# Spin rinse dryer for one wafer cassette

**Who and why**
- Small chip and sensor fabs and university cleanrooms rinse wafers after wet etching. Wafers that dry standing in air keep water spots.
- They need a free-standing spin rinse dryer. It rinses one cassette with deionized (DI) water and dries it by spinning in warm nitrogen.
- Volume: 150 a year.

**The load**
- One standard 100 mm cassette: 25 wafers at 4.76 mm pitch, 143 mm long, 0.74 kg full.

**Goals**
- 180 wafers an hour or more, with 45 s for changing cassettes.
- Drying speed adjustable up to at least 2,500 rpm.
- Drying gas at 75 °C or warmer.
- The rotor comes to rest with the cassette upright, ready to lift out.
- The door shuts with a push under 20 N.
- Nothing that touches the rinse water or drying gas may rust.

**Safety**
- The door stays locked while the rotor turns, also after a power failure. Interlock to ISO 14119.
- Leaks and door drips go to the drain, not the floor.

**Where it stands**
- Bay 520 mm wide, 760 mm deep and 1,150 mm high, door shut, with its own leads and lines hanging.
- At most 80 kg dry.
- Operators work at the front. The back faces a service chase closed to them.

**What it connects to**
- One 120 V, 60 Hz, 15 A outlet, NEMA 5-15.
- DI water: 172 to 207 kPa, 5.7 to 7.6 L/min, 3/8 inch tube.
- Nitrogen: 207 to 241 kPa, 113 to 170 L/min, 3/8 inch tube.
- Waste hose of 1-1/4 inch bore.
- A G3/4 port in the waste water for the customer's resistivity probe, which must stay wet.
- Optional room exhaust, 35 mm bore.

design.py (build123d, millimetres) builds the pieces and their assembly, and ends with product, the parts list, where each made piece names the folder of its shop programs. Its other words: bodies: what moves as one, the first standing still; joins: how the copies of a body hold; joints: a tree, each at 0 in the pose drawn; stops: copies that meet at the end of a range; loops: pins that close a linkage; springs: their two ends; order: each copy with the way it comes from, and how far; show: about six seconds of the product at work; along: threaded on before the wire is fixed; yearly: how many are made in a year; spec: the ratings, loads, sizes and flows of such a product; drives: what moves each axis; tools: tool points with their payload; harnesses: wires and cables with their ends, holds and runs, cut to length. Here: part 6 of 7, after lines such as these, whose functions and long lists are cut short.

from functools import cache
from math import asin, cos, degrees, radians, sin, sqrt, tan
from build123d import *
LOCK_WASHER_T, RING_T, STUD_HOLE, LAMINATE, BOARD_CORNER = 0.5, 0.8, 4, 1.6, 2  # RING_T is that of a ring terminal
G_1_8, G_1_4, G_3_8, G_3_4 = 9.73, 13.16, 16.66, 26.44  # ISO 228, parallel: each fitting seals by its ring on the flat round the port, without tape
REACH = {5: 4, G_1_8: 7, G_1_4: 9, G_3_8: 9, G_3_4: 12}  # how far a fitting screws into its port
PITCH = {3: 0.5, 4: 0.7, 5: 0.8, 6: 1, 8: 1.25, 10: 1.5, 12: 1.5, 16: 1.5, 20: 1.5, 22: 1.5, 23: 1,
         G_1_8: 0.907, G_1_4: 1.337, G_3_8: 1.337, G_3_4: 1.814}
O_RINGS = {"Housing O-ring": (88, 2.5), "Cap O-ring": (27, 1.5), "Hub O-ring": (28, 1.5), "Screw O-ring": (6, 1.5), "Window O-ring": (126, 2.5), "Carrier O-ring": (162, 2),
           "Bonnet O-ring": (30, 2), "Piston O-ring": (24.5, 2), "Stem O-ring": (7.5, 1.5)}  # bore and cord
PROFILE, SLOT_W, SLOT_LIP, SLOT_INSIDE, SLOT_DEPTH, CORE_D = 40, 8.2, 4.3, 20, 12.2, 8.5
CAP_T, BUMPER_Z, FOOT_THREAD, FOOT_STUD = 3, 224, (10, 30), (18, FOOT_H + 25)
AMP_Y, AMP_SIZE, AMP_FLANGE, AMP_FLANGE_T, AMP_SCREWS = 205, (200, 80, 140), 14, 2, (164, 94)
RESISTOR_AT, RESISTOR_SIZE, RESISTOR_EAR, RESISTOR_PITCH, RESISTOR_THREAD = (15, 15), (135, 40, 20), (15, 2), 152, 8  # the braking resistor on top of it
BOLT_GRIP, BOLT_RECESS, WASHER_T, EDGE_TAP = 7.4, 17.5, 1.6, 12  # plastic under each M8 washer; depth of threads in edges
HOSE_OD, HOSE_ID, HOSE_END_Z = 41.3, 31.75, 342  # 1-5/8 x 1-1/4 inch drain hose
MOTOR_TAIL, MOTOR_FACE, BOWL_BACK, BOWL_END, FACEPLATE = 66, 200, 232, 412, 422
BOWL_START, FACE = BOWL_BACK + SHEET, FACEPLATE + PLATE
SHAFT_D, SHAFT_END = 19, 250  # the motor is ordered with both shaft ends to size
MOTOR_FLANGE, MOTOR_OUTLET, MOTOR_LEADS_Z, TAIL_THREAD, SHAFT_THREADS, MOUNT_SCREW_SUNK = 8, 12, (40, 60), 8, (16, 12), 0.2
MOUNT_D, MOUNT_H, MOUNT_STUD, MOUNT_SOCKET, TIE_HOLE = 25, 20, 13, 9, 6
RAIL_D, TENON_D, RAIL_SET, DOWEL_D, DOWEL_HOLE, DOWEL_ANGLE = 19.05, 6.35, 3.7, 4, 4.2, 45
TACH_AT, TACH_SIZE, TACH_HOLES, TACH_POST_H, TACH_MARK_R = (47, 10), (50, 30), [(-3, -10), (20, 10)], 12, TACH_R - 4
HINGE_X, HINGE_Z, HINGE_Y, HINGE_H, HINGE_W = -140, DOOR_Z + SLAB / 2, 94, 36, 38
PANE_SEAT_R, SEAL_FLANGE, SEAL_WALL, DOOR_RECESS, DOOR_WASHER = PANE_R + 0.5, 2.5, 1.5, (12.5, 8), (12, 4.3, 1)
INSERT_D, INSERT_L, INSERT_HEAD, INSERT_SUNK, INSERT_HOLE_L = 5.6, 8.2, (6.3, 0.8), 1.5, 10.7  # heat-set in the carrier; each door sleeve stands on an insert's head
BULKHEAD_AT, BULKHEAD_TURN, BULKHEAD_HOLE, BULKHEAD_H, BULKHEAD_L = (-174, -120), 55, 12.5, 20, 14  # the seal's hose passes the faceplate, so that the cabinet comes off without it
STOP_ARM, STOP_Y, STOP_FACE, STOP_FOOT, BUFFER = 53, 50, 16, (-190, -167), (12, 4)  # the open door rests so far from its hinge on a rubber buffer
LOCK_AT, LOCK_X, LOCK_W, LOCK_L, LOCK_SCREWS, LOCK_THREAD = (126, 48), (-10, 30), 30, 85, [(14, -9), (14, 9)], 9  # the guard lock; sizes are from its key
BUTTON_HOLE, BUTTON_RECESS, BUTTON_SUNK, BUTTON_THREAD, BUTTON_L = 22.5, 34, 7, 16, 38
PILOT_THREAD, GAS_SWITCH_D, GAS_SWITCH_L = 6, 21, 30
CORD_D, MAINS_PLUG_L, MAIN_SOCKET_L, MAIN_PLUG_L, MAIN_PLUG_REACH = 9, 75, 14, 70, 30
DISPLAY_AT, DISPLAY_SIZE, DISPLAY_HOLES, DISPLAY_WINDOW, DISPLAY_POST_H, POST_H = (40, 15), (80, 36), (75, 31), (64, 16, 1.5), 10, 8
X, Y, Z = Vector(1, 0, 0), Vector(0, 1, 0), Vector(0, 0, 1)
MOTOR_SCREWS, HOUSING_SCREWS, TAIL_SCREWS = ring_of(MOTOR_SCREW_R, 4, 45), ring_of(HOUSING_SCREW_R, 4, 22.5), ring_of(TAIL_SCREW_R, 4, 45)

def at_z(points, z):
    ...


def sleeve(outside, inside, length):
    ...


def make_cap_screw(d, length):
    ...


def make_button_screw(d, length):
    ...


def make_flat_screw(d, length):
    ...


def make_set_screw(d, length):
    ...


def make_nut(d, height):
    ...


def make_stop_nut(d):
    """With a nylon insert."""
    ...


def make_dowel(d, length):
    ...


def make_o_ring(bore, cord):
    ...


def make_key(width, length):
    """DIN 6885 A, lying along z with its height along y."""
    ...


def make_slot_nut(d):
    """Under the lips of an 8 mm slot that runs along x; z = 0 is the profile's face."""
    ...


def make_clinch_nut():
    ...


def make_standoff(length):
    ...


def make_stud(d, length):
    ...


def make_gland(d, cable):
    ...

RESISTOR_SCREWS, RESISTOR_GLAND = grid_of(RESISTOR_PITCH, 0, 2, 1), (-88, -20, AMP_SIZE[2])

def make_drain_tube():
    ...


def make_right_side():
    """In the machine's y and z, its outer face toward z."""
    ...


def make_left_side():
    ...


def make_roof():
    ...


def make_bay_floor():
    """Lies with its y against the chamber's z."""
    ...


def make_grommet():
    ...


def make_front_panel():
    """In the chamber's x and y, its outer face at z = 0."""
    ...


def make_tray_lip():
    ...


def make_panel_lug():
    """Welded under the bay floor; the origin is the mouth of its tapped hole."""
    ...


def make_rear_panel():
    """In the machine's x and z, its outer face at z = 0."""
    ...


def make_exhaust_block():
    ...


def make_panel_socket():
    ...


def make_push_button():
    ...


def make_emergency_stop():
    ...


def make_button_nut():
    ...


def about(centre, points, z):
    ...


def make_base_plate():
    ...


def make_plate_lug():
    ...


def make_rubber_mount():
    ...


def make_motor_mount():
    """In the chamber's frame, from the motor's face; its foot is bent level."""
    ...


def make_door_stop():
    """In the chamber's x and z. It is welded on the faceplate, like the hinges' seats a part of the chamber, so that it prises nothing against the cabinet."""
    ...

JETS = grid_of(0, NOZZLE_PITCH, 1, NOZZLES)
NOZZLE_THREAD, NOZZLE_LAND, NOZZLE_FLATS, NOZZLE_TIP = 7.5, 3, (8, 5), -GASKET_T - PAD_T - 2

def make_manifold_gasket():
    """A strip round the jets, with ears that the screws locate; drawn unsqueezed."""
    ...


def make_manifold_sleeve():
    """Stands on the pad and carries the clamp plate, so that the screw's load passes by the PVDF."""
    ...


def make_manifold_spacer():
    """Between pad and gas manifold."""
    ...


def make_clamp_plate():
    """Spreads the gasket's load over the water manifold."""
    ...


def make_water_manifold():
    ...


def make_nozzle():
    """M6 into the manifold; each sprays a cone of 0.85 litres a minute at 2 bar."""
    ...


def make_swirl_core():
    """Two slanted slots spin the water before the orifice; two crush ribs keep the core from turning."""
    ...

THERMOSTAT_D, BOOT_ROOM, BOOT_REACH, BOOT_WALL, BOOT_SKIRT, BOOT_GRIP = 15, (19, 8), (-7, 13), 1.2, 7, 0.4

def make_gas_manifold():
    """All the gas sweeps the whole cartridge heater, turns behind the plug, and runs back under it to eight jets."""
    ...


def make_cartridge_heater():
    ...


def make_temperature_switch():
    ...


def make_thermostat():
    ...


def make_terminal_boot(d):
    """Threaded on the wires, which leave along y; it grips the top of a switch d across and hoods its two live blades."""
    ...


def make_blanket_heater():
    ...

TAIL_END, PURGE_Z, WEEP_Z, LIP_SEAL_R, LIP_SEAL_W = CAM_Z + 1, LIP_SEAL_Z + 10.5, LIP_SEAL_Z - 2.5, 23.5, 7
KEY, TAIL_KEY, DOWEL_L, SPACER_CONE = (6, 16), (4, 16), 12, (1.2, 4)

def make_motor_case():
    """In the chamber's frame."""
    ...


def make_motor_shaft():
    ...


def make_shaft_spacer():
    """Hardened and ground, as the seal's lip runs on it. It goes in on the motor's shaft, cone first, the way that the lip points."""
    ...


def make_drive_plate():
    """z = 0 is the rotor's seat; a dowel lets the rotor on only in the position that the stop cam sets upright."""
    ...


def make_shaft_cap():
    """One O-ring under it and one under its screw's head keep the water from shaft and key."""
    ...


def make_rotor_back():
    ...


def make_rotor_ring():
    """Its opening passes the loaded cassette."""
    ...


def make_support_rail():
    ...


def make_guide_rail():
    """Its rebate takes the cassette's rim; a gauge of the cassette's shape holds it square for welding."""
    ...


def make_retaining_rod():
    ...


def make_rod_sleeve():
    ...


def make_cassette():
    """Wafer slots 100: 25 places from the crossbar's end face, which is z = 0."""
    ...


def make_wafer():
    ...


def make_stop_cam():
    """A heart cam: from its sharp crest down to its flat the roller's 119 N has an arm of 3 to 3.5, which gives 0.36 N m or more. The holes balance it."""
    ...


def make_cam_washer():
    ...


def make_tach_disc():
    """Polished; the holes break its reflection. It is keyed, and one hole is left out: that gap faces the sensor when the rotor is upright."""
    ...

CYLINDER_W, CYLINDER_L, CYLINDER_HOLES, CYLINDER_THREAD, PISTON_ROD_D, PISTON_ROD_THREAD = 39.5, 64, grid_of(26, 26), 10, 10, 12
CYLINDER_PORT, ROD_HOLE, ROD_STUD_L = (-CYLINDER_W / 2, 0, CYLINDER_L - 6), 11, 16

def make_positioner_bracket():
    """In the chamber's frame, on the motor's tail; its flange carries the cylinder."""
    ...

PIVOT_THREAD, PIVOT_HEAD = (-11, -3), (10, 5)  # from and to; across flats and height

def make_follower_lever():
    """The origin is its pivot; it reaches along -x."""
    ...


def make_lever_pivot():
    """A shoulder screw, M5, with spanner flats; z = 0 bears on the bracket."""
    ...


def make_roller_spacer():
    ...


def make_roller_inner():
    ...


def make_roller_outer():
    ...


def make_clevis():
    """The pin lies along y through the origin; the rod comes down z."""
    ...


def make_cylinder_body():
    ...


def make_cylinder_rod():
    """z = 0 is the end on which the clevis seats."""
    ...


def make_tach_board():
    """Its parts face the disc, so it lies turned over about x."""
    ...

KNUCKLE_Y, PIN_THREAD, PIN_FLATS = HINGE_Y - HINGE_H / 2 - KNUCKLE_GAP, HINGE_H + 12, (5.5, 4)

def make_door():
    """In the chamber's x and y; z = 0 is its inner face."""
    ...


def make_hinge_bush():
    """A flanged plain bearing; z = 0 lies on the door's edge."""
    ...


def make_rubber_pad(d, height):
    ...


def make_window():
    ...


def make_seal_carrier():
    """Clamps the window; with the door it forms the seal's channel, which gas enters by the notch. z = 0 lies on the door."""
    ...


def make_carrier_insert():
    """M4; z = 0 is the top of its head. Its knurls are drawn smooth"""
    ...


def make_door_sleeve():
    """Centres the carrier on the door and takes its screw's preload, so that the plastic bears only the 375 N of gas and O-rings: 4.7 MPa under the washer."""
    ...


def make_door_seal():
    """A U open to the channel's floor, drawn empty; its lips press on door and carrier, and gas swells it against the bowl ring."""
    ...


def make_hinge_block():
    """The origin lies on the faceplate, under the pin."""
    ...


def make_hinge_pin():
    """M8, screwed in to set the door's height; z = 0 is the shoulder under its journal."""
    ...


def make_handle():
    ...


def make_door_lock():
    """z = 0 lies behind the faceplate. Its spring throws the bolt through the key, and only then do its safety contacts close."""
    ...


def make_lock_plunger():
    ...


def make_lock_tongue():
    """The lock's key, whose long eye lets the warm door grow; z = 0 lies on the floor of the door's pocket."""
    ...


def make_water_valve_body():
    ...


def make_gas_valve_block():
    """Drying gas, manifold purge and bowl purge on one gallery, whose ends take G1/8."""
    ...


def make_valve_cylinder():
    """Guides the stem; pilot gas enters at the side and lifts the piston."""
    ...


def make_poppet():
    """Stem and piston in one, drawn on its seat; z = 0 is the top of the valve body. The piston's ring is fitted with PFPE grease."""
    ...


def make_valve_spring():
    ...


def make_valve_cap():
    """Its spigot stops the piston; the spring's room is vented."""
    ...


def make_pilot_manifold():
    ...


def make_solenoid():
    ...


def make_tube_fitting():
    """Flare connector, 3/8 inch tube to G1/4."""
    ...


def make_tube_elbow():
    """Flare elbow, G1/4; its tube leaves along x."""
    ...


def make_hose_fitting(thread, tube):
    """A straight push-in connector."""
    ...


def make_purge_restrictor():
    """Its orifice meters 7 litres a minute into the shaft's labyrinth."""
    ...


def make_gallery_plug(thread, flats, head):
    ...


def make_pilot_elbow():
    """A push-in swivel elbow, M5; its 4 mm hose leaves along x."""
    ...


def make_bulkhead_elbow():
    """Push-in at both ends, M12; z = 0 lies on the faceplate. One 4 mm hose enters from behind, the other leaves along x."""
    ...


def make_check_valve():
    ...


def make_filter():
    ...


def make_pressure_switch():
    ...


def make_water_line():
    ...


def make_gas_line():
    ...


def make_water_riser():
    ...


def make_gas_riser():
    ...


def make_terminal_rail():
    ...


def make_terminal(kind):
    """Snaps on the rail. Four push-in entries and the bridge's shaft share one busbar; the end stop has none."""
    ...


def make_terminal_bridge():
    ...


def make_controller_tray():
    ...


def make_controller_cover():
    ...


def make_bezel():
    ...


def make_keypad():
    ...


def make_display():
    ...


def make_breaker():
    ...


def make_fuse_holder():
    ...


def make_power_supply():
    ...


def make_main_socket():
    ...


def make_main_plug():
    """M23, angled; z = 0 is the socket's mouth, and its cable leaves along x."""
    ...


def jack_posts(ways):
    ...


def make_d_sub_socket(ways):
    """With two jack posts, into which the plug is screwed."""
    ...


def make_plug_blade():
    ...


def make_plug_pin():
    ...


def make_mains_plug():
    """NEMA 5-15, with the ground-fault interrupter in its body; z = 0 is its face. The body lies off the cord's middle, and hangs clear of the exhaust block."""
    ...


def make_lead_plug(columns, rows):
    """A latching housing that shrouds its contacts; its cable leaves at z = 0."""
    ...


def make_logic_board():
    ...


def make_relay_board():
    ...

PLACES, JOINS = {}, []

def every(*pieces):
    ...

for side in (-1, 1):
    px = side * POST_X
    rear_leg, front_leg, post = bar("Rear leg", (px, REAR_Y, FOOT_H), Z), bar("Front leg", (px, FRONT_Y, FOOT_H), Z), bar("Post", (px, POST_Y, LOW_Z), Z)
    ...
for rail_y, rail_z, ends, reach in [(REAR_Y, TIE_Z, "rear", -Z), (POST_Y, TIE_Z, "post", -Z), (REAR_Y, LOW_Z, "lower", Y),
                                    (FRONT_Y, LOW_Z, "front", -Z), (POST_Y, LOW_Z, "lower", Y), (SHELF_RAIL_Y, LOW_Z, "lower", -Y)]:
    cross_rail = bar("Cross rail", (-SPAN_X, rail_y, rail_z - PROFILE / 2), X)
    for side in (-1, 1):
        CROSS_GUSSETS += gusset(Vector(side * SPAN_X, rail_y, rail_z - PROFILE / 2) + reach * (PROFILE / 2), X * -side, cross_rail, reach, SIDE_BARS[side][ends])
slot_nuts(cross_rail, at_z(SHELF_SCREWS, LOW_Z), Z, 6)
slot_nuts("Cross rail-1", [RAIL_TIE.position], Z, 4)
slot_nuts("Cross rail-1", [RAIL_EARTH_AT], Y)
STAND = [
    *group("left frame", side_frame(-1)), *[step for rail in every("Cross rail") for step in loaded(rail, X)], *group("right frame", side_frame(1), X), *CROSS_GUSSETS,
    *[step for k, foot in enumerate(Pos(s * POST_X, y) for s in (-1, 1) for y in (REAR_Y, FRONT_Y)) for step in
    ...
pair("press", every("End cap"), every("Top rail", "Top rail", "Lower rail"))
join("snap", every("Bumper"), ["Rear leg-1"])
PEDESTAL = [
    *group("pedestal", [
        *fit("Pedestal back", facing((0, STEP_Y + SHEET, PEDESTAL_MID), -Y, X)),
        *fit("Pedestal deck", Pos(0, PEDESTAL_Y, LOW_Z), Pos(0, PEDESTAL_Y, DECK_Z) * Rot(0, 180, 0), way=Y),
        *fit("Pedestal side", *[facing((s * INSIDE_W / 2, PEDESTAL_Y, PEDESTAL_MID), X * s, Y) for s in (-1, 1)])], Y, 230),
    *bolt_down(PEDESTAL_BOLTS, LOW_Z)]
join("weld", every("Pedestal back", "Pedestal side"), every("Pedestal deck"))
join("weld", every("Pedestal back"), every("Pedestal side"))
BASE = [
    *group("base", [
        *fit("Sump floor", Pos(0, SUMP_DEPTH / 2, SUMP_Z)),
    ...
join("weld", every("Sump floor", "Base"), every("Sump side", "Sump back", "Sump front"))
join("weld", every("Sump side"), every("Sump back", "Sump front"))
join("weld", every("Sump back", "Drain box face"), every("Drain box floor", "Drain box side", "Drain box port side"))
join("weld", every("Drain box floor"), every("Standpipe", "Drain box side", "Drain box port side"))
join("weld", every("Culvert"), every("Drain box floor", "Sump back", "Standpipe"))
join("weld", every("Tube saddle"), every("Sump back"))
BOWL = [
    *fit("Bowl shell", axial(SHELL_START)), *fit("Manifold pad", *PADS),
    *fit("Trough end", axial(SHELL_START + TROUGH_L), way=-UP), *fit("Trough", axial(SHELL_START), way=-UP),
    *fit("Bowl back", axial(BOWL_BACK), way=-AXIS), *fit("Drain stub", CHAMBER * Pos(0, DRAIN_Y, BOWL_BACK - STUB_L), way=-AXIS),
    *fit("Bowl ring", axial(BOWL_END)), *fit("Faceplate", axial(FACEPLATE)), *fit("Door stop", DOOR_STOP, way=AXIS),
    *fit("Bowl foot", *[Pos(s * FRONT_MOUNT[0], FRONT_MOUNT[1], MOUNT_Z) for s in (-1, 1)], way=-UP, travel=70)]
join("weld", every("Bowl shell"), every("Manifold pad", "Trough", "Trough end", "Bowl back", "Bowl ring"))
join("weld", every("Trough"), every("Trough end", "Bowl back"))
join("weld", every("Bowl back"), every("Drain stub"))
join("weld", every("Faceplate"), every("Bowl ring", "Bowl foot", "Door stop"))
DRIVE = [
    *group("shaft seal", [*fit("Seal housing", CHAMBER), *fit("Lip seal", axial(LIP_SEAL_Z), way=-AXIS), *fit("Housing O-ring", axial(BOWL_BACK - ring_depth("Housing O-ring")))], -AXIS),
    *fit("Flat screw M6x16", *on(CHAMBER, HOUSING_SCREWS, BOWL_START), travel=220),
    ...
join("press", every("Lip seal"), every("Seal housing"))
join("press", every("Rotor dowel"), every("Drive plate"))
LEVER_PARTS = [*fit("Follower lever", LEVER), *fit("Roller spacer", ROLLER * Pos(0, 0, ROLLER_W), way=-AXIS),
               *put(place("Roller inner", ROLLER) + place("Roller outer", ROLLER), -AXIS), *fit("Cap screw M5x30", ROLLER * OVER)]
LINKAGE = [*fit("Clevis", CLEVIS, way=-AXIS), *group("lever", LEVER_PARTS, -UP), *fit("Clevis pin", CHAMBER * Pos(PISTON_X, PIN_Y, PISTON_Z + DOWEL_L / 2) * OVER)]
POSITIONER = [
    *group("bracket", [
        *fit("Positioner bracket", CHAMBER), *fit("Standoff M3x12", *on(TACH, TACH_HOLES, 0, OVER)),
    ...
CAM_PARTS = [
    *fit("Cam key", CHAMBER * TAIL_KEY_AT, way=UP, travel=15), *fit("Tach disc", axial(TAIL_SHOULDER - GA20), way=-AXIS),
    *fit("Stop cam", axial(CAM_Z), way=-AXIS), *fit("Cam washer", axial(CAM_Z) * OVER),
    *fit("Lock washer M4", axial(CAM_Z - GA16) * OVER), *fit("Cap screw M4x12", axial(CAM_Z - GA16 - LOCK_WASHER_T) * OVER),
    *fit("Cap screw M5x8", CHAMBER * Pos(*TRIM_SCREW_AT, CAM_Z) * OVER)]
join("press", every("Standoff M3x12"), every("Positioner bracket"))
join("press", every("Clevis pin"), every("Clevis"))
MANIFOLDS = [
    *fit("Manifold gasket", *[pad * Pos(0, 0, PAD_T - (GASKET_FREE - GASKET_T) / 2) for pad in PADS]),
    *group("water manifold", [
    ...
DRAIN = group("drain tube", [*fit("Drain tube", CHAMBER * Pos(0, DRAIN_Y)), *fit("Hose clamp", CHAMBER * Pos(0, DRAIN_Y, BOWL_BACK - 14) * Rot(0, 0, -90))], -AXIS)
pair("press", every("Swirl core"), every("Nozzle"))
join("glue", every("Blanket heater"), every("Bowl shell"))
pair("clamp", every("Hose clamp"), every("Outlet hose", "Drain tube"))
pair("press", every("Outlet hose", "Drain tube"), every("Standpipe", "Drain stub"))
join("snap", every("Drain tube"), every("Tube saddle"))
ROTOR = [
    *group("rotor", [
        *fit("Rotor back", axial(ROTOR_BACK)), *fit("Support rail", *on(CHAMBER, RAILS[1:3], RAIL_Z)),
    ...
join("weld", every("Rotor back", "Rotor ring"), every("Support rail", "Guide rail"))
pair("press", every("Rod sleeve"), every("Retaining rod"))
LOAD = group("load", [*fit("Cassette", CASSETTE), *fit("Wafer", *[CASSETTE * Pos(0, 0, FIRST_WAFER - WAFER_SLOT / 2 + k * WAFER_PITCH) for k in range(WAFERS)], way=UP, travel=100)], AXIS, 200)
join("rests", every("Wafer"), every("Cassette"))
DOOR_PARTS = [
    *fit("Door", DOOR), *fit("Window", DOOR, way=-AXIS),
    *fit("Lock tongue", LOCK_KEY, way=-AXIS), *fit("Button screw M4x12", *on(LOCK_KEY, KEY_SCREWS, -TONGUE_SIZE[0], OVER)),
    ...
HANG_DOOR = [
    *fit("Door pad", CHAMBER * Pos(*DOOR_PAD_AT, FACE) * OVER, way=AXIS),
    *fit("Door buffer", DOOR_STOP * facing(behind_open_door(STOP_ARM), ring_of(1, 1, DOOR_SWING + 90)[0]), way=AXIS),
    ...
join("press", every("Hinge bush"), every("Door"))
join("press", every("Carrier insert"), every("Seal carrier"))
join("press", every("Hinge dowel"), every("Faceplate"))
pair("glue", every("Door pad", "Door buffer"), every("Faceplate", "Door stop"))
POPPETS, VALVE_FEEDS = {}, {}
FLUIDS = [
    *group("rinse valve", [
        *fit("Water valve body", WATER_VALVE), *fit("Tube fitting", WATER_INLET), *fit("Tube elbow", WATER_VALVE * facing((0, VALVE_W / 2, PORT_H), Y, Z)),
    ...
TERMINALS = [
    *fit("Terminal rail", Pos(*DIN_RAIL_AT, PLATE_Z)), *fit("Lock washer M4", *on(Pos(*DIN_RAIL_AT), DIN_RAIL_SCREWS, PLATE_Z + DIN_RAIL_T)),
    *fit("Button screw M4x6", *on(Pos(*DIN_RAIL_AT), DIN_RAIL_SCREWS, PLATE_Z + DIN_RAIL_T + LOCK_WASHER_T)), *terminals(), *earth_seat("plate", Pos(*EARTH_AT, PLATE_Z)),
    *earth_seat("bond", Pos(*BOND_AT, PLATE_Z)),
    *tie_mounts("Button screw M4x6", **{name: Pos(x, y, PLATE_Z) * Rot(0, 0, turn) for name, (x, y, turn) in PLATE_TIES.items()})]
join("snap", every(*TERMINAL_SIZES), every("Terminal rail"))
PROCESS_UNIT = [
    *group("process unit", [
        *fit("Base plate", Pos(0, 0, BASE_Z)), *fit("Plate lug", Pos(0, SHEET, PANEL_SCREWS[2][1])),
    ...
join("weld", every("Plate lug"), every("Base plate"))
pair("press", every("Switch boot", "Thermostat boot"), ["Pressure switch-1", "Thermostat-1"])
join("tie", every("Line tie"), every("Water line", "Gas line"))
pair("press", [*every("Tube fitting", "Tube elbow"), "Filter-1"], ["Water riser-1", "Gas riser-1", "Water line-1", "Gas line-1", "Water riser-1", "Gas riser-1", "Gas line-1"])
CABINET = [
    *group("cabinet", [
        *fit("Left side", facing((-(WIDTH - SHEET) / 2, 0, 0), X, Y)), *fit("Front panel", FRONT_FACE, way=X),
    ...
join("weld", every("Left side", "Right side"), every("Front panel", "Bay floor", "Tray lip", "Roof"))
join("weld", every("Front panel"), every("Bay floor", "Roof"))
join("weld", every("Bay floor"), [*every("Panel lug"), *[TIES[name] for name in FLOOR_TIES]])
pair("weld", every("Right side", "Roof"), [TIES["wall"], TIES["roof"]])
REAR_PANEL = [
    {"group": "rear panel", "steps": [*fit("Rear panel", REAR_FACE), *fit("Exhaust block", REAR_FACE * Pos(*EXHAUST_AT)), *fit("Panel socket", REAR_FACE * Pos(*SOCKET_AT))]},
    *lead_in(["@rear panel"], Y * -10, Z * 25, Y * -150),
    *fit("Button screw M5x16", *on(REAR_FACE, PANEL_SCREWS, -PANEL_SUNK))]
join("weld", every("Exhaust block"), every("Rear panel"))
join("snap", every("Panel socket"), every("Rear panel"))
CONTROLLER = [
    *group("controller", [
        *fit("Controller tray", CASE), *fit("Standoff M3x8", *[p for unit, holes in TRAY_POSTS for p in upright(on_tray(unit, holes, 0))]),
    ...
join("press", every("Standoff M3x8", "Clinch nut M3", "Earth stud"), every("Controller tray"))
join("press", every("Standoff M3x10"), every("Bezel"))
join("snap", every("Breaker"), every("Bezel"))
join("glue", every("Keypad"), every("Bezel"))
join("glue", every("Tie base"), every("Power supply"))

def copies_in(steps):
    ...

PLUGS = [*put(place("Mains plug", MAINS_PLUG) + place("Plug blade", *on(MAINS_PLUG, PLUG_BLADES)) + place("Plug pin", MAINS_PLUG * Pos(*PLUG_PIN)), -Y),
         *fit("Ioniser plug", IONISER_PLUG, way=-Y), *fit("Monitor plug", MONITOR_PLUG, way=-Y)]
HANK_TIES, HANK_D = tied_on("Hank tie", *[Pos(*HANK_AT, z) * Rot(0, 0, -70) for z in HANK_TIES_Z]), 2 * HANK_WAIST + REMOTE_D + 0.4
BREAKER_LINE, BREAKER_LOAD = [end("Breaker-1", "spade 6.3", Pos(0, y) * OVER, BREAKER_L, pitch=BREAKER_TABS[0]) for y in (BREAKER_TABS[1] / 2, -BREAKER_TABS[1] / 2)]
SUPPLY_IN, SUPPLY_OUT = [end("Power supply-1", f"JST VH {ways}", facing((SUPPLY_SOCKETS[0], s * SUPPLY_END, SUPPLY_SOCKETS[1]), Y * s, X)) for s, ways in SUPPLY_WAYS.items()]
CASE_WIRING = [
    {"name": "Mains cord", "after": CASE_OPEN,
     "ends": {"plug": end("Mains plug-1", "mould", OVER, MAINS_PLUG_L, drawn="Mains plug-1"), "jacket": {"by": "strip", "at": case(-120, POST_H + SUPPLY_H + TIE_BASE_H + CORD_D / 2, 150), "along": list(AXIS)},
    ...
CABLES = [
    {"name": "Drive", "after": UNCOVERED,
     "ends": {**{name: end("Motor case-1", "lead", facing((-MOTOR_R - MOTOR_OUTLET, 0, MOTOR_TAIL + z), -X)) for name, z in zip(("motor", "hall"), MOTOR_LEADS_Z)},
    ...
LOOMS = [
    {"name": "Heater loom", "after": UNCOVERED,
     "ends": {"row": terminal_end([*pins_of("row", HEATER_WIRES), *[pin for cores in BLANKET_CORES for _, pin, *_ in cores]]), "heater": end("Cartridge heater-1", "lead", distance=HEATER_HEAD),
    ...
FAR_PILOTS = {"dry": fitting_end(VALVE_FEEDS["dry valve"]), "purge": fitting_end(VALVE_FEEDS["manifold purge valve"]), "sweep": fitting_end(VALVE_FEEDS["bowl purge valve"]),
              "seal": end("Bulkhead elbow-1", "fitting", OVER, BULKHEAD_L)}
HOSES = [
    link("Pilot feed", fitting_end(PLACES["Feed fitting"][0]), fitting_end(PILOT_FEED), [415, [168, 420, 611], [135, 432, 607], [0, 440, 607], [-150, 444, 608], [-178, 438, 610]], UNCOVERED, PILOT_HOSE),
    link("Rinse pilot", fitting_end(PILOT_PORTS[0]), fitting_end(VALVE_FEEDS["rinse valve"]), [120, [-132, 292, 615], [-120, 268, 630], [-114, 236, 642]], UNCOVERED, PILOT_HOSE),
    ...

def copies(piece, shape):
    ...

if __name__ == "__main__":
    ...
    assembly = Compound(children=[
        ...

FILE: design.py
        *copies("Housing O-ring", make_o_ring(*O_RINGS["Housing O-ring"])),  # Housing O-ring
        *copies("Motor mount", make_motor_mount()),  # Motor mount
        *copies("Motor case", make_motor_case()),  # Motor case
        *copies("Motor shaft", make_motor_shaft()),  # Motor shaft
        *copies("Shaft spacer", make_shaft_spacer()),  # Shaft spacer
        *copies("Drive key", make_key(*KEY)),  # Drive key
        *copies("Drive plate", make_drive_plate()),  # Drive plate
        *copies("Rotor dowel", make_dowel(DOWEL_D, DOWEL_L)),  # Rotor dowel
        *copies("Shaft cap", make_shaft_cap()),  # Shaft cap
        *copies("Cap O-ring", make_o_ring(*O_RINGS["Cap O-ring"])),  # Cap O-ring
        *copies("Hub O-ring", make_o_ring(*O_RINGS["Hub O-ring"])),  # Hub O-ring
        *copies("Screw O-ring", make_o_ring(*O_RINGS["Screw O-ring"])),  # Screw O-ring
        *copies("Follower lever", make_follower_lever()),  # Follower lever
        *copies("Roller spacer", make_roller_spacer()),  # Roller spacer
        *copies("Roller inner", make_roller_inner()),  # Roller inner
        *copies("Roller outer", make_roller_outer()),  # Roller outer
        *copies("Positioner bracket", make_positioner_bracket()),  # Positioner bracket
        *copies("Cylinder body", make_cylinder_body()),  # Cylinder body
        *copies("Cylinder rod", make_cylinder_rod()),  # Cylinder rod
        *copies("Clevis", make_clevis()),  # Clevis
        *copies("Pilot fitting", make_hose_fitting(5, 4)),  # Pilot fitting
        *copies("Lever pivot", make_lever_pivot()),  # Lever pivot
        *copies("Clevis pin", make_dowel(DOWEL_D, DOWEL_L)),  # Clevis pin
        *copies("Tach board", make_tach_board()),  # Tach board
        *copies("Tach disc", make_tach_disc()),  # Tach disc
        *copies("Cam key", make_key(*TAIL_KEY)),  # Cam key
        *copies("Stop cam", make_stop_cam()),  # Stop cam
        *copies("Cam washer", make_cam_washer()),  # Cam washer
        *copies("Manifold gasket", make_manifold_gasket()),  # Manifold gasket
        *copies("Manifold sleeve", make_manifold_sleeve()),  # Manifold sleeve
        *copies("Manifold spacer", make_manifold_spacer()),  # Manifold spacer
        *copies("Clamp plate", make_clamp_plate()),  # Clamp plate
        *copies("Water manifold", make_water_manifold()),  # Water manifold
        *copies("Nozzle", make_nozzle()),  # Nozzle
        *copies("Swirl core", make_swirl_core()),  # Swirl core
        *copies("Tube fitting", make_tube_fitting()),  # Tube fitting
        *copies("Check valve", make_check_valve()),  # Check valve
        *copies("Gas manifold", make_gas_manifold()),  # Gas manifold
        *copies("Cartridge heater", make_cartridge_heater()),  # Cartridge heater
        *copies("Pressure switch", make_pressure_switch()),  # Pressure switch
        *copies("Thermostat", make_thermostat()),  # Thermostat
        *copies("Temperature switch", make_temperature_switch()),  # Temperature switch
        *copies("Switch boot", make_terminal_boot(GAS_SWITCH_D)),  # Switch boot
        *copies("Thermostat boot", make_terminal_boot(THERMOSTAT_D)),  # Thermostat boot
        *copies("Blanket heater", make_blanket_heater()),  # Blanket heater
        *copies("Door lock", make_door_lock()),  # Door lock
        *copies("Lock plunger", make_lock_plunger()),  # Lock plunger
        *copies("Drain tube", make_drain_tube()),  # Drain tube
        *copies("Rotor back", make_rotor_back()),  # Rotor back
        *copies("Support rail", make_support_rail()),  # Support rail
        *copies("Guide rail", make_guide_rail()),  # Guide rail
        *copies("Rotor ring", make_rotor_ring()),  # Rotor ring
        *copies("Retaining rod", make_retaining_rod()),  # Retaining rod
        *copies("Rod sleeve", make_rod_sleeve()),  # Rod sleeve
        *copies("Cassette", make_cassette()),  # Cassette
        *copies("Wafer", make_wafer()),  # Wafer
        *copies("Door", make_door()),  # Door
        *copies("Window", make_window()),  # Window
        *copies("Lock tongue", make_lock_tongue()),  # Lock tongue
        *copies("Seal carrier", make_seal_carrier()),  # Seal carrier
        *copies("Carrier insert", make_carrier_insert()),  # Carrier insert
        *copies("Door sleeve", make_door_sleeve()),  # Door sleeve
        *copies("Door seal", make_door_seal()),  # Door seal
        *copies("Window O-ring", make_o_ring(*O_RINGS["Window O-ring"])),  # Window O-ring
        *copies("Carrier O-ring", make_o_ring(*O_RINGS["Carrier O-ring"])),  # Carrier O-ring
        *copies("Handle", make_handle()),  # Handle
        *copies("Pilot elbow", make_pilot_elbow()),  # Pilot elbow
        *copies("Bulkhead elbow", make_bulkhead_elbow()),  # Bulkhead elbow
        *copies("Purge restrictor", make_purge_restrictor()),  # Purge restrictor
        *copies("Gallery plug", make_gallery_plug(5, 8, 3)),  # Gallery plug
        *copies("Manifold plug", make_gallery_plug(G_1_4, 17, 5)),  # Manifold plug
        *copies("Hinge block", make_hinge_block()),  # Hinge block
        *copies("Hinge dowel", make_dowel(DOWEL_D, DOWEL_L)),  # Hinge dowel
        *copies("Hinge pin", make_hinge_pin()),  # Hinge pin
        *copies("Hinge bush", make_hinge_bush()),  # Hinge bush
        *copies("Door pad", make_rubber_pad(8, 2.2)),  # Door pad
        *copies("Door stop", make_door_stop()),  # Door stop
        *copies("Door buffer", make_rubber_pad(*BUFFER)),  # Door buffer
        *copies("Water valve body", make_water_valve_body()),  # Water valve body
        *copies("Tube elbow", make_tube_elbow()),  # Tube elbow
        *copies("Poppet", make_poppet()),  # Poppet
        *copies("Stem O-ring", make_o_ring(*O_RINGS["Stem O-ring"])),  # Stem O-ring
        *copies("Piston O-ring", make_o_ring(*O_RINGS["Piston O-ring"])),  # Piston O-ring
        *copies("Valve cylinder", make_valve_cylinder()),  # Valve cylinder
        *copies("Bonnet O-ring", make_o_ring(*O_RINGS["Bonnet O-ring"])),  # Bonnet O-ring
        *copies("Valve spring", make_valve_spring()),  # Valve spring
        *copies("Valve cap", make_valve_cap()),  # Valve cap
        *copies("Gas valve block", make_gas_valve_block()),  # Gas valve block
        *copies("Purge fitting", make_hose_fitting(G_1_4, 4)),  # Purge fitting
        *copies("Feed fitting", make_hose_fitting(G_1_8, 4)),  # Feed fitting
        *copies("Filter", make_filter()),  # Filter
        *copies("Pilot manifold", make_pilot_manifold()),  # Pilot manifold
        *copies("Solenoid", make_solenoid()),  # Solenoid
        *copies("Terminal rail", make_terminal_rail()),  # Terminal rail
        *copies("Signal terminal", make_terminal("Signal terminal")),  # Signal terminal
        *copies("Power terminal", make_terminal("Power terminal")),  # Power terminal
        *copies("Earth terminal", make_terminal("Earth terminal")),  # Earth terminal
        *copies("End stop", make_terminal("End stop")),  # End stop
        *copies("Terminal bridge", make_terminal_bridge()),  # Terminal bridge
        *copies("Base plate", make_base_plate()),  # Base plate
        *copies("Plate lug", make_plate_lug()),  # Plate lug
        *copies("Rubber mount", make_rubber_mount()),  # Rubber mount
        *copies("Water riser", make_water_riser()),  # Water riser
        *copies("Gas riser", make_gas_riser()),  # Gas riser
        *copies("Gas line", make_gas_line()),  # Gas line
        *copies("Water line", make_water_line()),  # Water line
        *copies("Left side", make_left_side()),  # Left side
        *copies("Front panel", make_front_panel()),  # Front panel
        *copies("Bay floor", make_bay_floor()),  # Bay floor
        *copies("Grommet", make_grommet()),  # Grommet
        *copies("Panel lug", make_panel_lug()),  # Panel lug
        *copies("Tray lip", make_tray_lip()),  # Tray lip
        *copies("Right side", make_right_side()),  # Right side
        *copies("Roof", make_roof()),  # Roof
        *copies("Stop button", make_push_button()),  # Stop button
        *copies("Start button", make_push_button()),  # Start button
        *copies("Emergency stop", make_emergency_stop()),  # Emergency stop
        *copies("Button nut", make_button_nut()),  # Button nut
        *copies("Rear panel", make_rear_panel()),  # Rear panel
        *copies("Exhaust block", make_exhaust_block()),  # Exhaust block
        *copies("Panel socket", make_panel_socket()),  # Panel socket
        *copies("Controller tray", make_controller_tray()),  # Controller tray
        *copies("Earth stud", make_stud(4, 10)),  # Earth stud
        *copies("Cord gland", make_gland(16, CORD_D)),  # Cord gland
        *copies("Main socket", make_main_socket()),  # Main socket
        *copies("Main plug", make_main_plug()),  # Main plug
        *copies("Fuse holder", make_fuse_holder()),  # Fuse holder
        *copies("Lead socket", make_d_sub_socket(9)),  # Lead socket
        *copies("Control socket", make_d_sub_socket(15)),  # Control socket
        *copies("Logic board", make_logic_board()),  # Logic board
        *copies("Relay board", make_relay_board()),  # Relay board
        *copies("Power supply", make_power_supply()),  # Power supply
        *copies("Bezel", make_bezel()),  # Bezel
        *copies("Display", make_display()),  # Display
        *copies("Keypad", make_keypad()),  # Keypad
        *copies("Breaker", make_breaker()),  # Breaker
        *copies("Controller cover", make_controller_cover()),  # Controller cover
        *copies("Mains plug", make_mains_plug()),  # Mains plug
        *copies("Plug blade", make_plug_blade()),  # Plug blade
        *copies("Plug pin", make_plug_pin()),  # Plug pin
        *copies("Ioniser plug", make_lead_plug(2, 1)),  # Ioniser plug
        *copies("Monitor plug", make_lead_plug(3, 3)),  # Monitor plug
        *copies("Button screw M3x6", make_button_screw(3, 6)),  # Button screw M3x6
        *copies("Button screw M3x8", make_button_screw(3, 8)),  # Button screw M3x8
        *copies("Button screw M4x10", make_button_screw(4, 10)),  # Button screw M4x10
        *copies("Button screw M4x12", make_button_screw(4, 12)),  # Button screw M4x12
        *copies("Button screw M4x14", make_button_screw(4, 14)),  # Button screw M4x14
        *copies("Button screw M4x16", make_button_screw(4, 16)),  # Button screw M4x16
        *copies("Button screw M4x6", make_button_screw(4, 6)),  # Button screw M4x6
        *copies("Button screw M5x10", make_button_screw(5, 10)),  # Button screw M5x10
        *copies("Button screw M5x14", make_button_screw(5, 14)),  # Button screw M5x14
        *copies("Button screw M5x16", make_button_screw(5, 16)),  # Button screw M5x16
        *copies("Button screw M5x20", make_button_screw(5, 20)),  # Button screw M5x20
        *copies("Button screw M6x16", make_button_screw(6, 16)),  # Button screw M6x16
        *copies("Button screw M8x12", make_button_screw(8, 12)),  # Button screw M8x12
        *copies("Button screw M8x16", make_button_screw(8, 16)),  # Button screw M8x16
        *copies("Button screw M8x20", make_button_screw(8, 20)),  # Button screw M8x20
        *copies("Button screw M8x25", make_button_screw(8, 25)),  # Button screw M8x25
        *copies("Cap screw M3x12", make_cap_screw(3, 12)),  # Cap screw M3x12
        *copies("Cap screw M4x12", make_cap_screw(4, 12)),  # Cap screw M4x12
        *copies("Cap screw M4x20", make_cap_screw(4, 20)),  # Cap screw M4x20
        *copies("Cap screw M4x35", make_cap_screw(4, 35)),  # Cap screw M4x35
        *copies("Cap screw M4x45", make_cap_screw(4, 45)),  # Cap screw M4x45
        *copies("Cap screw M5x20", make_cap_screw(5, 20)),  # Cap screw M5x20
        *copies("Cap screw M5x30", make_cap_screw(5, 30)),  # Cap screw M5x30
        *copies("Cap screw M5x8", make_cap_screw(5, 8)),  # Cap screw M5x8
        *copies("Clinch nut M3", make_clinch_nut()),  # Clinch nut M3
        *copies("Flat screw M4x12", make_flat_screw(4, 12)),  # Flat screw M4x12
        *copies("Flat screw M4x16", make_flat_screw(4, 16)),  # Flat screw M4x16
        *copies("Flat screw M6x12", make_flat_screw(6, 12)),  # Flat screw M6x12
        *copies("Flat screw M6x16", make_flat_screw(6, 16)),  # Flat screw M6x16
        *copies("Flat screw M6x20", make_flat_screw(6, 20)),  # Flat screw M6x20
        *copies("Lock nut M12", make_nut(12, 4)),  # Lock nut M12
        *copies("Lock nut M16", make_nut(16, 4)),  # Lock nut M16
        *copies("Lock nut M20", make_nut(20, 4)),  # Lock nut M20
        *copies("Lock washer M3", sleeve(6, 3.2, LOCK_WASHER_T)),  # Lock washer M3
        *copies("Lock washer M4", sleeve(8, 4.3, LOCK_WASHER_T)),  # Lock washer M4
        *copies("Lock washer M8", sleeve(15, 8.4, LOCK_WASHER_T)),  # Lock washer M8
        *copies("Nut M3", make_nut(3, 2.4)),  # Nut M3
        *copies("Nut M4", make_nut(4, 3.2)),  # Nut M4
        *copies("Set screw M6x16", make_set_screw(6, ROD_STUD_L)),  # Set screw M6x16
        *copies("Slot nut M4", make_slot_nut(4)),  # Slot nut M4
        *copies("Slot nut M6", make_slot_nut(6)),  # Slot nut M6
        *copies("Slot nut M8", make_slot_nut(8)),  # Slot nut M8
        *copies("Standoff M3x10", make_standoff(DISPLAY_POST_H)),  # Standoff M3x10
        *copies("Standoff M3x12", make_standoff(TACH_POST_H)),  # Standoff M3x12
        *copies("Standoff M3x8", make_standoff(POST_H)),  # Standoff M3x8
        *copies("Stop nut M5", make_stop_nut(5)),  # Stop nut M5
        *copies("Stop nut M6", make_stop_nut(6)),  # Stop nut M6
        *copies("Thin nut M10", make_nut(10, 5)),  # Thin nut M10

        *copies("Thin nut M8", make_nut(8, 4)),  # Thin nut M8
        *copies("Washer M4", sleeve(*DOOR_WASHER)),  # Washer M4
        *copies("Washer M8", sleeve(16, 8.4, WASHER_T)),  # Washer M8
    ])


def made(material, finish, *names, **more):
    return {name: {"folder": name.lower().replace(" ", "_"), "material": material, "finish": finish, **more} for name in names}


def bought(what, material, finish, grams=None, *threads, **more):
    return {"bought": what, "material": material, "finish": finish, **({"grams": grams} if grams else {}), **({"threads": list(threads)} if threads else {}), **more}


def male(d, start, end):
    return {"male": True, "d": d, "pitch": PITCH[d], "from": [0, 0, start], "to": [0, 0, end]}


def screwed_in(d):
    return male(d, 0, -REACH[d])


def female(d, at, way, depth):
    return {"male": False, "d": d, "pitch": PITCH[d], "from": list(at), "to": list(Vector(at) + way * depth)}


def joint(name, kind, base, moves, at, axis, span=None, **more):
    return {"name": name, "type": kind, "on": base, "moves": moves, "at": list(at), "axis": list(axis), **({"range": span} if span else {}), **more}


# The screws of rotor, drive and positioner are bought with a locking patch, DIN 267-28, which these names leave out
STANDARDS = {"Cap screw": "ISO4762", "Button screw": "ISO7380", "Flat screw": "ISO10642", "Set screw": "ISO4026", "Nut": "ISO4032", "Thin nut": "ISO4035", "Stop nut": "ISO7040",
             "Washer": "ISO7089", "Standoff": "STANDOFF", "Clinch nut": "CLINCH"}
STAINLESS, WHITE, NATURAL, BLACK = "stainless steel", "#e4e5e8 plastic", "#efece0 plastic", "black plastic"
MOTOR = "brushless motor 120 V 373 W 3000 rpm, 80 flange, stainless shaft with two ends to order: 19 x 50 and 12 x 37"
GUARD_LOCK = "guard-locking safety switch ISO 14119, spring to lock, 24 V 4 W solenoid to unlock, 1000 N, with tool release"
FAULT_PLUG = "mains plug NEMA 5-15 with ground-fault interrupter, 120 V 15 A, trips at 5 mA"
PIECES = {
    **made("aluminium 6063-T6", "anodised aluminium", "Rear leg", "Front leg", "Post", "Lower rail", "Top rail", "Cross rail"),
    **made("aluminium A380", "#8f8172 paint", "Gusset"),
    **made("PP", WHITE, "Shelf", "Pedestal back", "Pedestal deck", "Pedestal side", "Pedestal cover", "Base", "Sump floor", "Sump side", "Sump back", "Sump front",
           "Drain box floor", "Drain box side", "Drain box port side", "Drain box face", "Standpipe", "Left side", "Right side", "Front panel", "Bay floor", "Roof",
           "Tray lip", "Panel lug", "Rear panel", "Exhaust block", "Door", "Culvert", "Tube saddle"),
    **made("stainless steel 316L", STAINLESS, "Bowl shell", "Bowl back", "Bowl ring", "Faceplate", "Trough", "Trough end", "Drain stub", "Manifold pad", "Bowl foot",
           "Seal housing", "Drive plate", "Shaft cap", "Gas manifold", "Rotor back", "Rotor ring", "Support rail", "Guide rail", "Retaining rod", "Door stop"),
    **made("stainless steel 304", STAINLESS, "Base plate", "Plate lug", "Motor mount", "Positioner bracket", "Tach disc", "Cam washer", "Handle", "Valve spring",
           "Clamp plate", "Manifold sleeve", "Manifold spacer"),
    **made("stainless steel 303", STAINLESS, "Roller spacer", "Clevis"),
    **made("stainless steel 17-4PH", STAINLESS, "Stop cam", "Shaft spacer"),
    **made("stainless steel 303", STAINLESS, "Lever pivot", threads=[male(5, *PIVOT_THREAD)]),
    **made("stainless steel 17-4PH", STAINLESS, "Hinge pin", threads=[male(8, 0, PIN_THREAD)]),
    **made("acetal (POM)", WHITE, "Hinge block", threads=[female(8, (0, -HINGE_H / 2, HINGE_Z - FACE), Y, HINGE_H)]),
    **made("bronze CuSn12", "bronze", "Follower lever"),
    **made("PVDF", NATURAL, "Seal carrier", "Water valve body", "Gas valve block", "Valve cylinder", "Valve cap", "Swirl core"),
    **made("PVDF", NATURAL, "Water manifold", threads=[female(6, p, Z, NOZZLE_THREAD + 1) for p in at_z(JETS, 0)]),
    **made("PVDF", NATURAL, "Nozzle", threads=[male(6, 1.5, NOZZLE_THREAD)]),
    **made("PTFE", "white plastic", "Poppet", "Rod sleeve"),
    **made("PC", "clear", "Window"),
    **made("rubber FKM", "#d9cbb8 plastic", "Door seal"),
    **made("silicone", NATURAL, "Manifold gasket"),
    **made("aluminium 6061-T6", "anodised aluminium", "Pilot manifold"),
    **made("aluminium 5052-H32", "#34342f paint", "Controller tray", "Controller cover"),
    **made("aluminium 5052-H32", "white paint", "Bezel"),
    **made("FR4", "green plastic", "Logic board", "Relay board", "Tach board"),
    **made("stainless steel 304", STAINLESS, "Door sleeve"),
    **{name: {"bought": f"{STANDARDS[kind]} {size}", "finish": STAINLESS} for name in PLACES for kind, _, size in [name.rpartition(" ")] if kind in STANDARDS},
    **{name: bought(f"ORING {bore}x{cord}", "rubber FKM", "black rubber") for name, (bore, cord) in O_RINGS.items()},
    **{f"Slot nut M{d}": bought(f"{kind} M{d} for 8 mm slot", "mild steel S235", "zinc steel", 10, female(d, (0, 0, -SLOT_LIP), -Z, 6))
       for d, kind in ((4, "T-slot nut"), (6, "T-slot nut"), (8, "serrated bonding T-slot nut"))},
    **{f"Lock nut M{d}": bought(f"gland lock nut M{d}x1.5", "PA6", BLACK, 2, female(d, (0, 0, 0), Z, 4)) for d in (12, 16, 20)},
    "Cord gland": bought("cable gland M16x1.5", "PA6", BLACK, 8, male(16, 0, -8)),
    "Main socket": bought("M23 panel socket, 6 ways and earth, 300 V 20 A", "zinc", "black paint", 35, male(20, 0, -8), male(23, 3, MAIN_SOCKET_L)),
    "Main plug": bought("M23 angled plug, 6 ways and earth, 300 V 20 A", "zinc", "black paint", 110, female(23, (0, 0, -9), Z, 9)),
    **{name: bought(f"D-sub {ways} panel socket with jack posts", "PBT-GF30", "zinc steel", grams, *[{**female(3, p, -Z, 6), "male": True} for p in at_z(jack_posts(ways), 0)])
       for name, ways, grams in (("Lead socket", 9, 7), ("Control socket", 15, 10))},
    "Foot": bought("levelling foot M10, pad 38", "mild steel S235", "brass", 95, male(10, *FOOT_STUD)),
    "Rubber mount": bought("rubber mount 25 x 20, M6 stud and socket", "rubber NR", "#5a3a2a plastic", 28, male(6, MOUNT_H, MOUNT_H + MOUNT_STUD), female(6, (0, 0, 0), Z, MOUNT_SOCKET)),
    "End cap": bought("end cap for 40 x 40 profile", "PA6", BLACK),
    "Bumper": bought("bumper pad 40 x 40 for 8 mm slot", "PA6", BLACK),
    "Speed controller": bought("brushless speed controller 120 V 500 W, enclosed, with 24 V logic supply, brake chopper and standstill relay", "aluminium 5052-H32", "black paint", 2400,
                               *[female(4, p, -Z, RESISTOR_THREAD) for p in about(RESISTOR_AT, RESISTOR_SCREWS, AMP_SIZE[2])]),
    "Braking resistor": bought("braking resistor 68 ohm 100 W, aluminium case, fails open on overload", "aluminium 6063-T6", "anodised aluminium", 250),
    "Pipe plug": bought("hexagon plug G3/4 with sealing ring", "PP", NATURAL, 11, screwed_in(G_3_4)),
    "Outlet hose": bought("braided PVC hose 1-1/4 x 1-5/8 inch", "PVC", "#a9adb1 plastic", tube=HOSE_OD),
    "Drain tube": bought("braid-reinforced silicone hose 1-1/4 x 1-5/8 inch, 175 C", "silicone", "#9fabc0 plastic", tube=HOSE_OD),
    "Hose clamp": bought("worm-drive hose clamp 32-50", "stainless steel 304", STAINLESS, 25),
    "Motor case": bought(MOTOR, "aluminium 6061-T6", "black paint", 2900,
                         *[female(4, p, Z, TAIL_THREAD) for p in at_z(TAIL_SCREWS, MOTOR_TAIL)]),
    "Motor shaft": bought(MOTOR, "stainless steel 420", STAINLESS, 700,
                          female(6, (0, 0, SHAFT_END), -Z, SHAFT_THREADS[0]), female(4, (0, 0, TAIL_END), Z, SHAFT_THREADS[1])),
    "Drive key": bought("parallel key DIN 6885 A 6x6x16", "stainless steel 316", STAINLESS),
    "Cam key": bought("parallel key DIN 6885 A 4x4x16", "stainless steel 316", STAINLESS),
    "Lip seal": bought("shaft seal DIN 3760 35x47x7 FKM with PTFE lip", "rubber FKM", "black rubber"),
    "Roller inner": {"bought": "BEARING 625"}, "Roller outer": {"bought": "BEARING 625"},
    "Clevis pin": {"bought": "ISO2338 4x12", "finish": STAINLESS},
    **{name: {"bought": "ISO2338 4x12", "material": "stainless steel 316", "finish": STAINLESS} for name in ("Rotor dowel", "Hinge dowel")},
    "Washer M4": bought("large washer ISO 7093-1, size 4", "stainless steel 304", STAINLESS),
    "Carrier insert": bought("headed heat-set insert M4 x 8.2, knurled, for a 5.6 hole", "stainless steel 303", STAINLESS, 1, female(4, (0, 0, 0), -Z, INSERT_L)),
    "Door pad": {"bought": "FOOT 8x2.2"}, "Door buffer": {"bought": "FOOT 12x4"},
    "Hinge bush": bought("flanged polymer bearing 6x8x10", "acetal (POM)", NATURAL),
    **{f"Lock washer M{d}": bought(f"serrated lock washer DIN 6798 A {bore}", "stainless spring steel 301", STAINLESS) for d, bore in ((3, 3.2), (4, 4.3), (8, 8.4))},
    "Cylinder body": bought("compact air cylinder ISO 21287, bore 25, stroke 25, spring return", "aluminium 6061-T6", "anodised aluminium", 180,
                            *[female(5, p, Z, CYLINDER_THREAD) for p in at_z(CYLINDER_HOLES, 0)], female(5, CYLINDER_PORT, X, PILOT_THREAD)),
    "Cylinder rod": bought("compact air cylinder ISO 21287, bore 25, stroke 25, spring return", "stainless steel 303", STAINLESS, 45, female(6, (0, 0, 0), Z, PISTON_ROD_THREAD)),
    "Cartridge heater": bought("cartridge heater 120 V 375 W, G3/8 with sealing ring", "stainless steel 316", STAINLESS, 95, screwed_in(G_3_8)),
    "Blanket heater": bought("silicone blanket heater 120 V 290 W with thermostat and thermal fuse", "silicone", "#b5482f plastic", 70),
    "Thermostat": bought("thermal cut-out 130 C, M4 stud", "brass C360", BLACK, 8, male(4, 0, -4)),
    "Temperature switch": bought("immersion temperature switch, opens at 85 C, 120 V 6 A, G1/8 with sealing ring", "stainless steel 316", STAINLESS, 25, screwed_in(G_1_8)),
    # Set to close at 1.5 bar on the gas manifold, and at 1.9 bar on the supply
    "Pressure switch": bought("adjustable pressure switch 0.3 to 3 bar 120 V 5 A, gold contacts, G1/8 with sealing ring", "stainless steel 316", STAINLESS, 45, screwed_in(G_1_8)),
    **{name: bought(f"silicone terminal boot for a {d} mm switch", "silicone", "black rubber") for name, d in (("Switch boot", GAS_SWITCH_D), ("Thermostat boot", THERMOSTAT_D))},
    "Door lock": bought(GUARD_LOCK, "PBT-GF30", BLACK, 190, *[female(4, p, -Z, LOCK_THREAD) for p in at_z(LOCK_SCREWS, 0)]),
    "Lock plunger": bought(GUARD_LOCK, "stainless steel 303", STAINLESS),
    "Lock tongue": bought("angled actuator for the guard-locking safety switch", "stainless steel 304", STAINLESS),
    "Filter": bought("in-line gas filter 0.05 micron, G1/4 with sealing ring and 3/8 inch flare", "PP", NATURAL, 70, screwed_in(G_1_4)),
    "Check valve": bought("check valve G1/8 with sealing ring, for 4 mm tube", "PVDF", NATURAL, 8, screwed_in(G_1_8)),
    "Solenoid": bought("3/2 solenoid pilot valve 24 V 2 W, 15 mm", "PBT-GF30", BLACK, 35),
    "Tube fitting": bought("flare connector 3/8 inch to G1/4 with sealing ring", "PFA", NATURAL, 14, screwed_in(G_1_4)),
    "Tube elbow": bought("adjustable flare elbow 3/8 inch to G1/4 with sealing ring", "PFA", NATURAL, 22, screwed_in(G_1_4)),
    "Pilot fitting": bought("push-in connector M5 for 4 mm tube", "stainless steel 316", STAINLESS, 4, screwed_in(5)),
    "Purge restrictor": bought("push-in connector M5 for 4 mm tube, with 0.5 orifice", "stainless steel 316", STAINLESS, 4, screwed_in(5)),
    "Gallery plug": bought("blanking plug M5 with sealing ring", "stainless steel 316", STAINLESS, 2, screwed_in(5)),
    "Manifold plug": bought("hexagon plug G1/4 with sealing ring", "stainless steel 316", STAINLESS, 18, screwed_in(G_1_4)),
    "Pilot elbow": bought("push-in swivel elbow M5 for 4 mm tube", "PP", NATURAL, 3, screwed_in(5)),
    "Bulkhead elbow": bought("push-in bulkhead elbow M12x1.5 for 4 mm tube", "PP", NATURAL, 5, male(12, 0, -BULKHEAD_L)),
    "Feed fitting": bought("push-in connector G1/8 with sealing ring, for 4 mm tube", "PVDF", NATURAL, 3, screwed_in(G_1_8)),
    "Purge fitting": bought("push-in connector G1/4 with sealing ring, for 4 mm tube", "PVDF", NATURAL, 5, screwed_in(G_1_4)),
    **{name: bought(f"PFA tube 3/8 x 1/4 inch, {name.lower()}", "PFA", "#c9d2e6 plastic", flexible=True) for name in ("Water line", "Gas line", "Water riser", "Gas riser")},
    "Terminal rail": bought("mounting rail EN 60715 TH 35-7.5, 140 long", "mild steel S235", "zinc steel"),
    "Signal terminal": bought("push-in terminal block 1.5 mm2, four entries, 500 V 17 A", "PA6", "grey plastic", 5),
    "Power terminal": bought("push-in terminal block 2.5 mm2, four entries, 800 V 24 A", "PA6", "grey plastic", 10),
    "Earth terminal": bought("push-in earth terminal block 2.5 mm2, four entries", "PA6", "#8fb432 plastic", 14),
    "End stop": bought("snap-on end bracket for TH 35 rail", "PA6", "grey plastic", 5),
    "Terminal bridge": bought("plug-in bridge, two poles at 3.5", "brass C360", "red plastic", 1),
    "Grommet": bought("grommet 40 for a 44 hole in 12.7 board", "rubber EPDM", "black rubber"),
    "Earth stud": {"bought": "STUD M4x10", "finish": STAINLESS},
    "Panel socket": bought("2-pole panel socket", "PA6", NATURAL, 4),
    "Start button": bought("push button 22 mm, green", "PA6", "green plastic", 35, male(22, 0, -BUTTON_THREAD)),
    "Stop button": bought("push button 22 mm, black", "PA6", BLACK, 35, male(22, 0, -BUTTON_THREAD)),
    "Emergency stop": bought("emergency stop button 22 mm", "PA6", "red plastic", 55, male(22, 0, -BUTTON_THREAD)),
    "Button nut": bought("ring nut M22", "PA6", BLACK, 2, female(22, (0, 0, 0), Z, 6)),
    "Fuse holder": bought("panel fuse holder 5 x 20 with 2 A fuse", "PBT-GF30 V0", BLACK, 8, male(12, 0, -10)),
    "Power supply": bought("enclosed power supply 120 V to 5 V and 24 V, 45 W", "aluminium 5052-H32", "aluminium", 300),
    "Display": bought("character display module 16 x 2, 5 V", "FR4", "#26402c plastic", 32),
    "Keypad": bought("membrane keypad, 6 keys", "PET", "dark grey plastic", 18),
    "Breaker": bought("rocker switch with 16 A breaker, 2 poles", "PA6", BLACK, 35),
    "Mains plug": bought(FAULT_PLUG, "PVC", BLACK, 150),
    **{name: bought(FAULT_PLUG, "brass C260", "brass") for name in ("Plug blade", "Plug pin")},
    "Monitor plug": bought("latching plug, 9 ways at 6.35", "PA6", NATURAL, 8),
    "Ioniser plug": bought("latching plug, 2 ways at 6.35", "PA6", NATURAL, 3),
    "Tie mount": bought("cable tie mount for M4", "PA6", NATURAL, 2),
    "Tie base": bought("self-adhesive cable tie base 19 x 19", "PA6", NATURAL, 1),
    "Weld-on tie base": bought("weld-on cable tie base 19 x 19", "PP", WHITE, 1),
    **{name: bought("cable tie 3.6 x 140", "PA6", NATURAL, flexible=True) for name in ("Line tie", "Hank tie")},
    "Cassette": bought("wafer cassette 100 mm, 25 slots", "PFA", "#8d98a0 plastic", prop=True),
    "Wafer": bought("silicon wafer 100 mm", "crystal silicon", "#50535e plastic", 9.6, prop=True),
}

MOTOR_TORQUE, TOP_RPM = 1.19, 3000  # 373 W
product = {
    "name": "Spin rinse dryer",
    "yearly": 150,
    "pieces": PIECES,
    "bodies": {
        "frame": ["Base-1"],  # with the chamber, though this floats on its rubber mounts
        "rotor": [*every("Motor shaft", "Shaft spacer", "Drive key", "Drive plate", "Rotor dowel", "Shaft cap", "Hub O-ring", "Cap O-ring", "Screw O-ring", "Flat screw M6x20"), *copies_in(CAM_PARTS + ROTOR)],
        "cassette": copies_in(LOAD),
        "door": copies_in(DOOR_PARTS),
        "plunger": every("Lock plunger"),
        "piston": every("Cylinder rod", "Set screw M6x16", "Clevis", "Clevis pin"),
        "lever": [copy for copy in copies_in(LEVER_PARTS) if copy != "Roller outer-1"],
        "roller": ["Roller outer-1"],
        **{f"{name} poppet": copies_in(steps) for name, steps in POPPETS.items()}},
    "joins": JOINS,
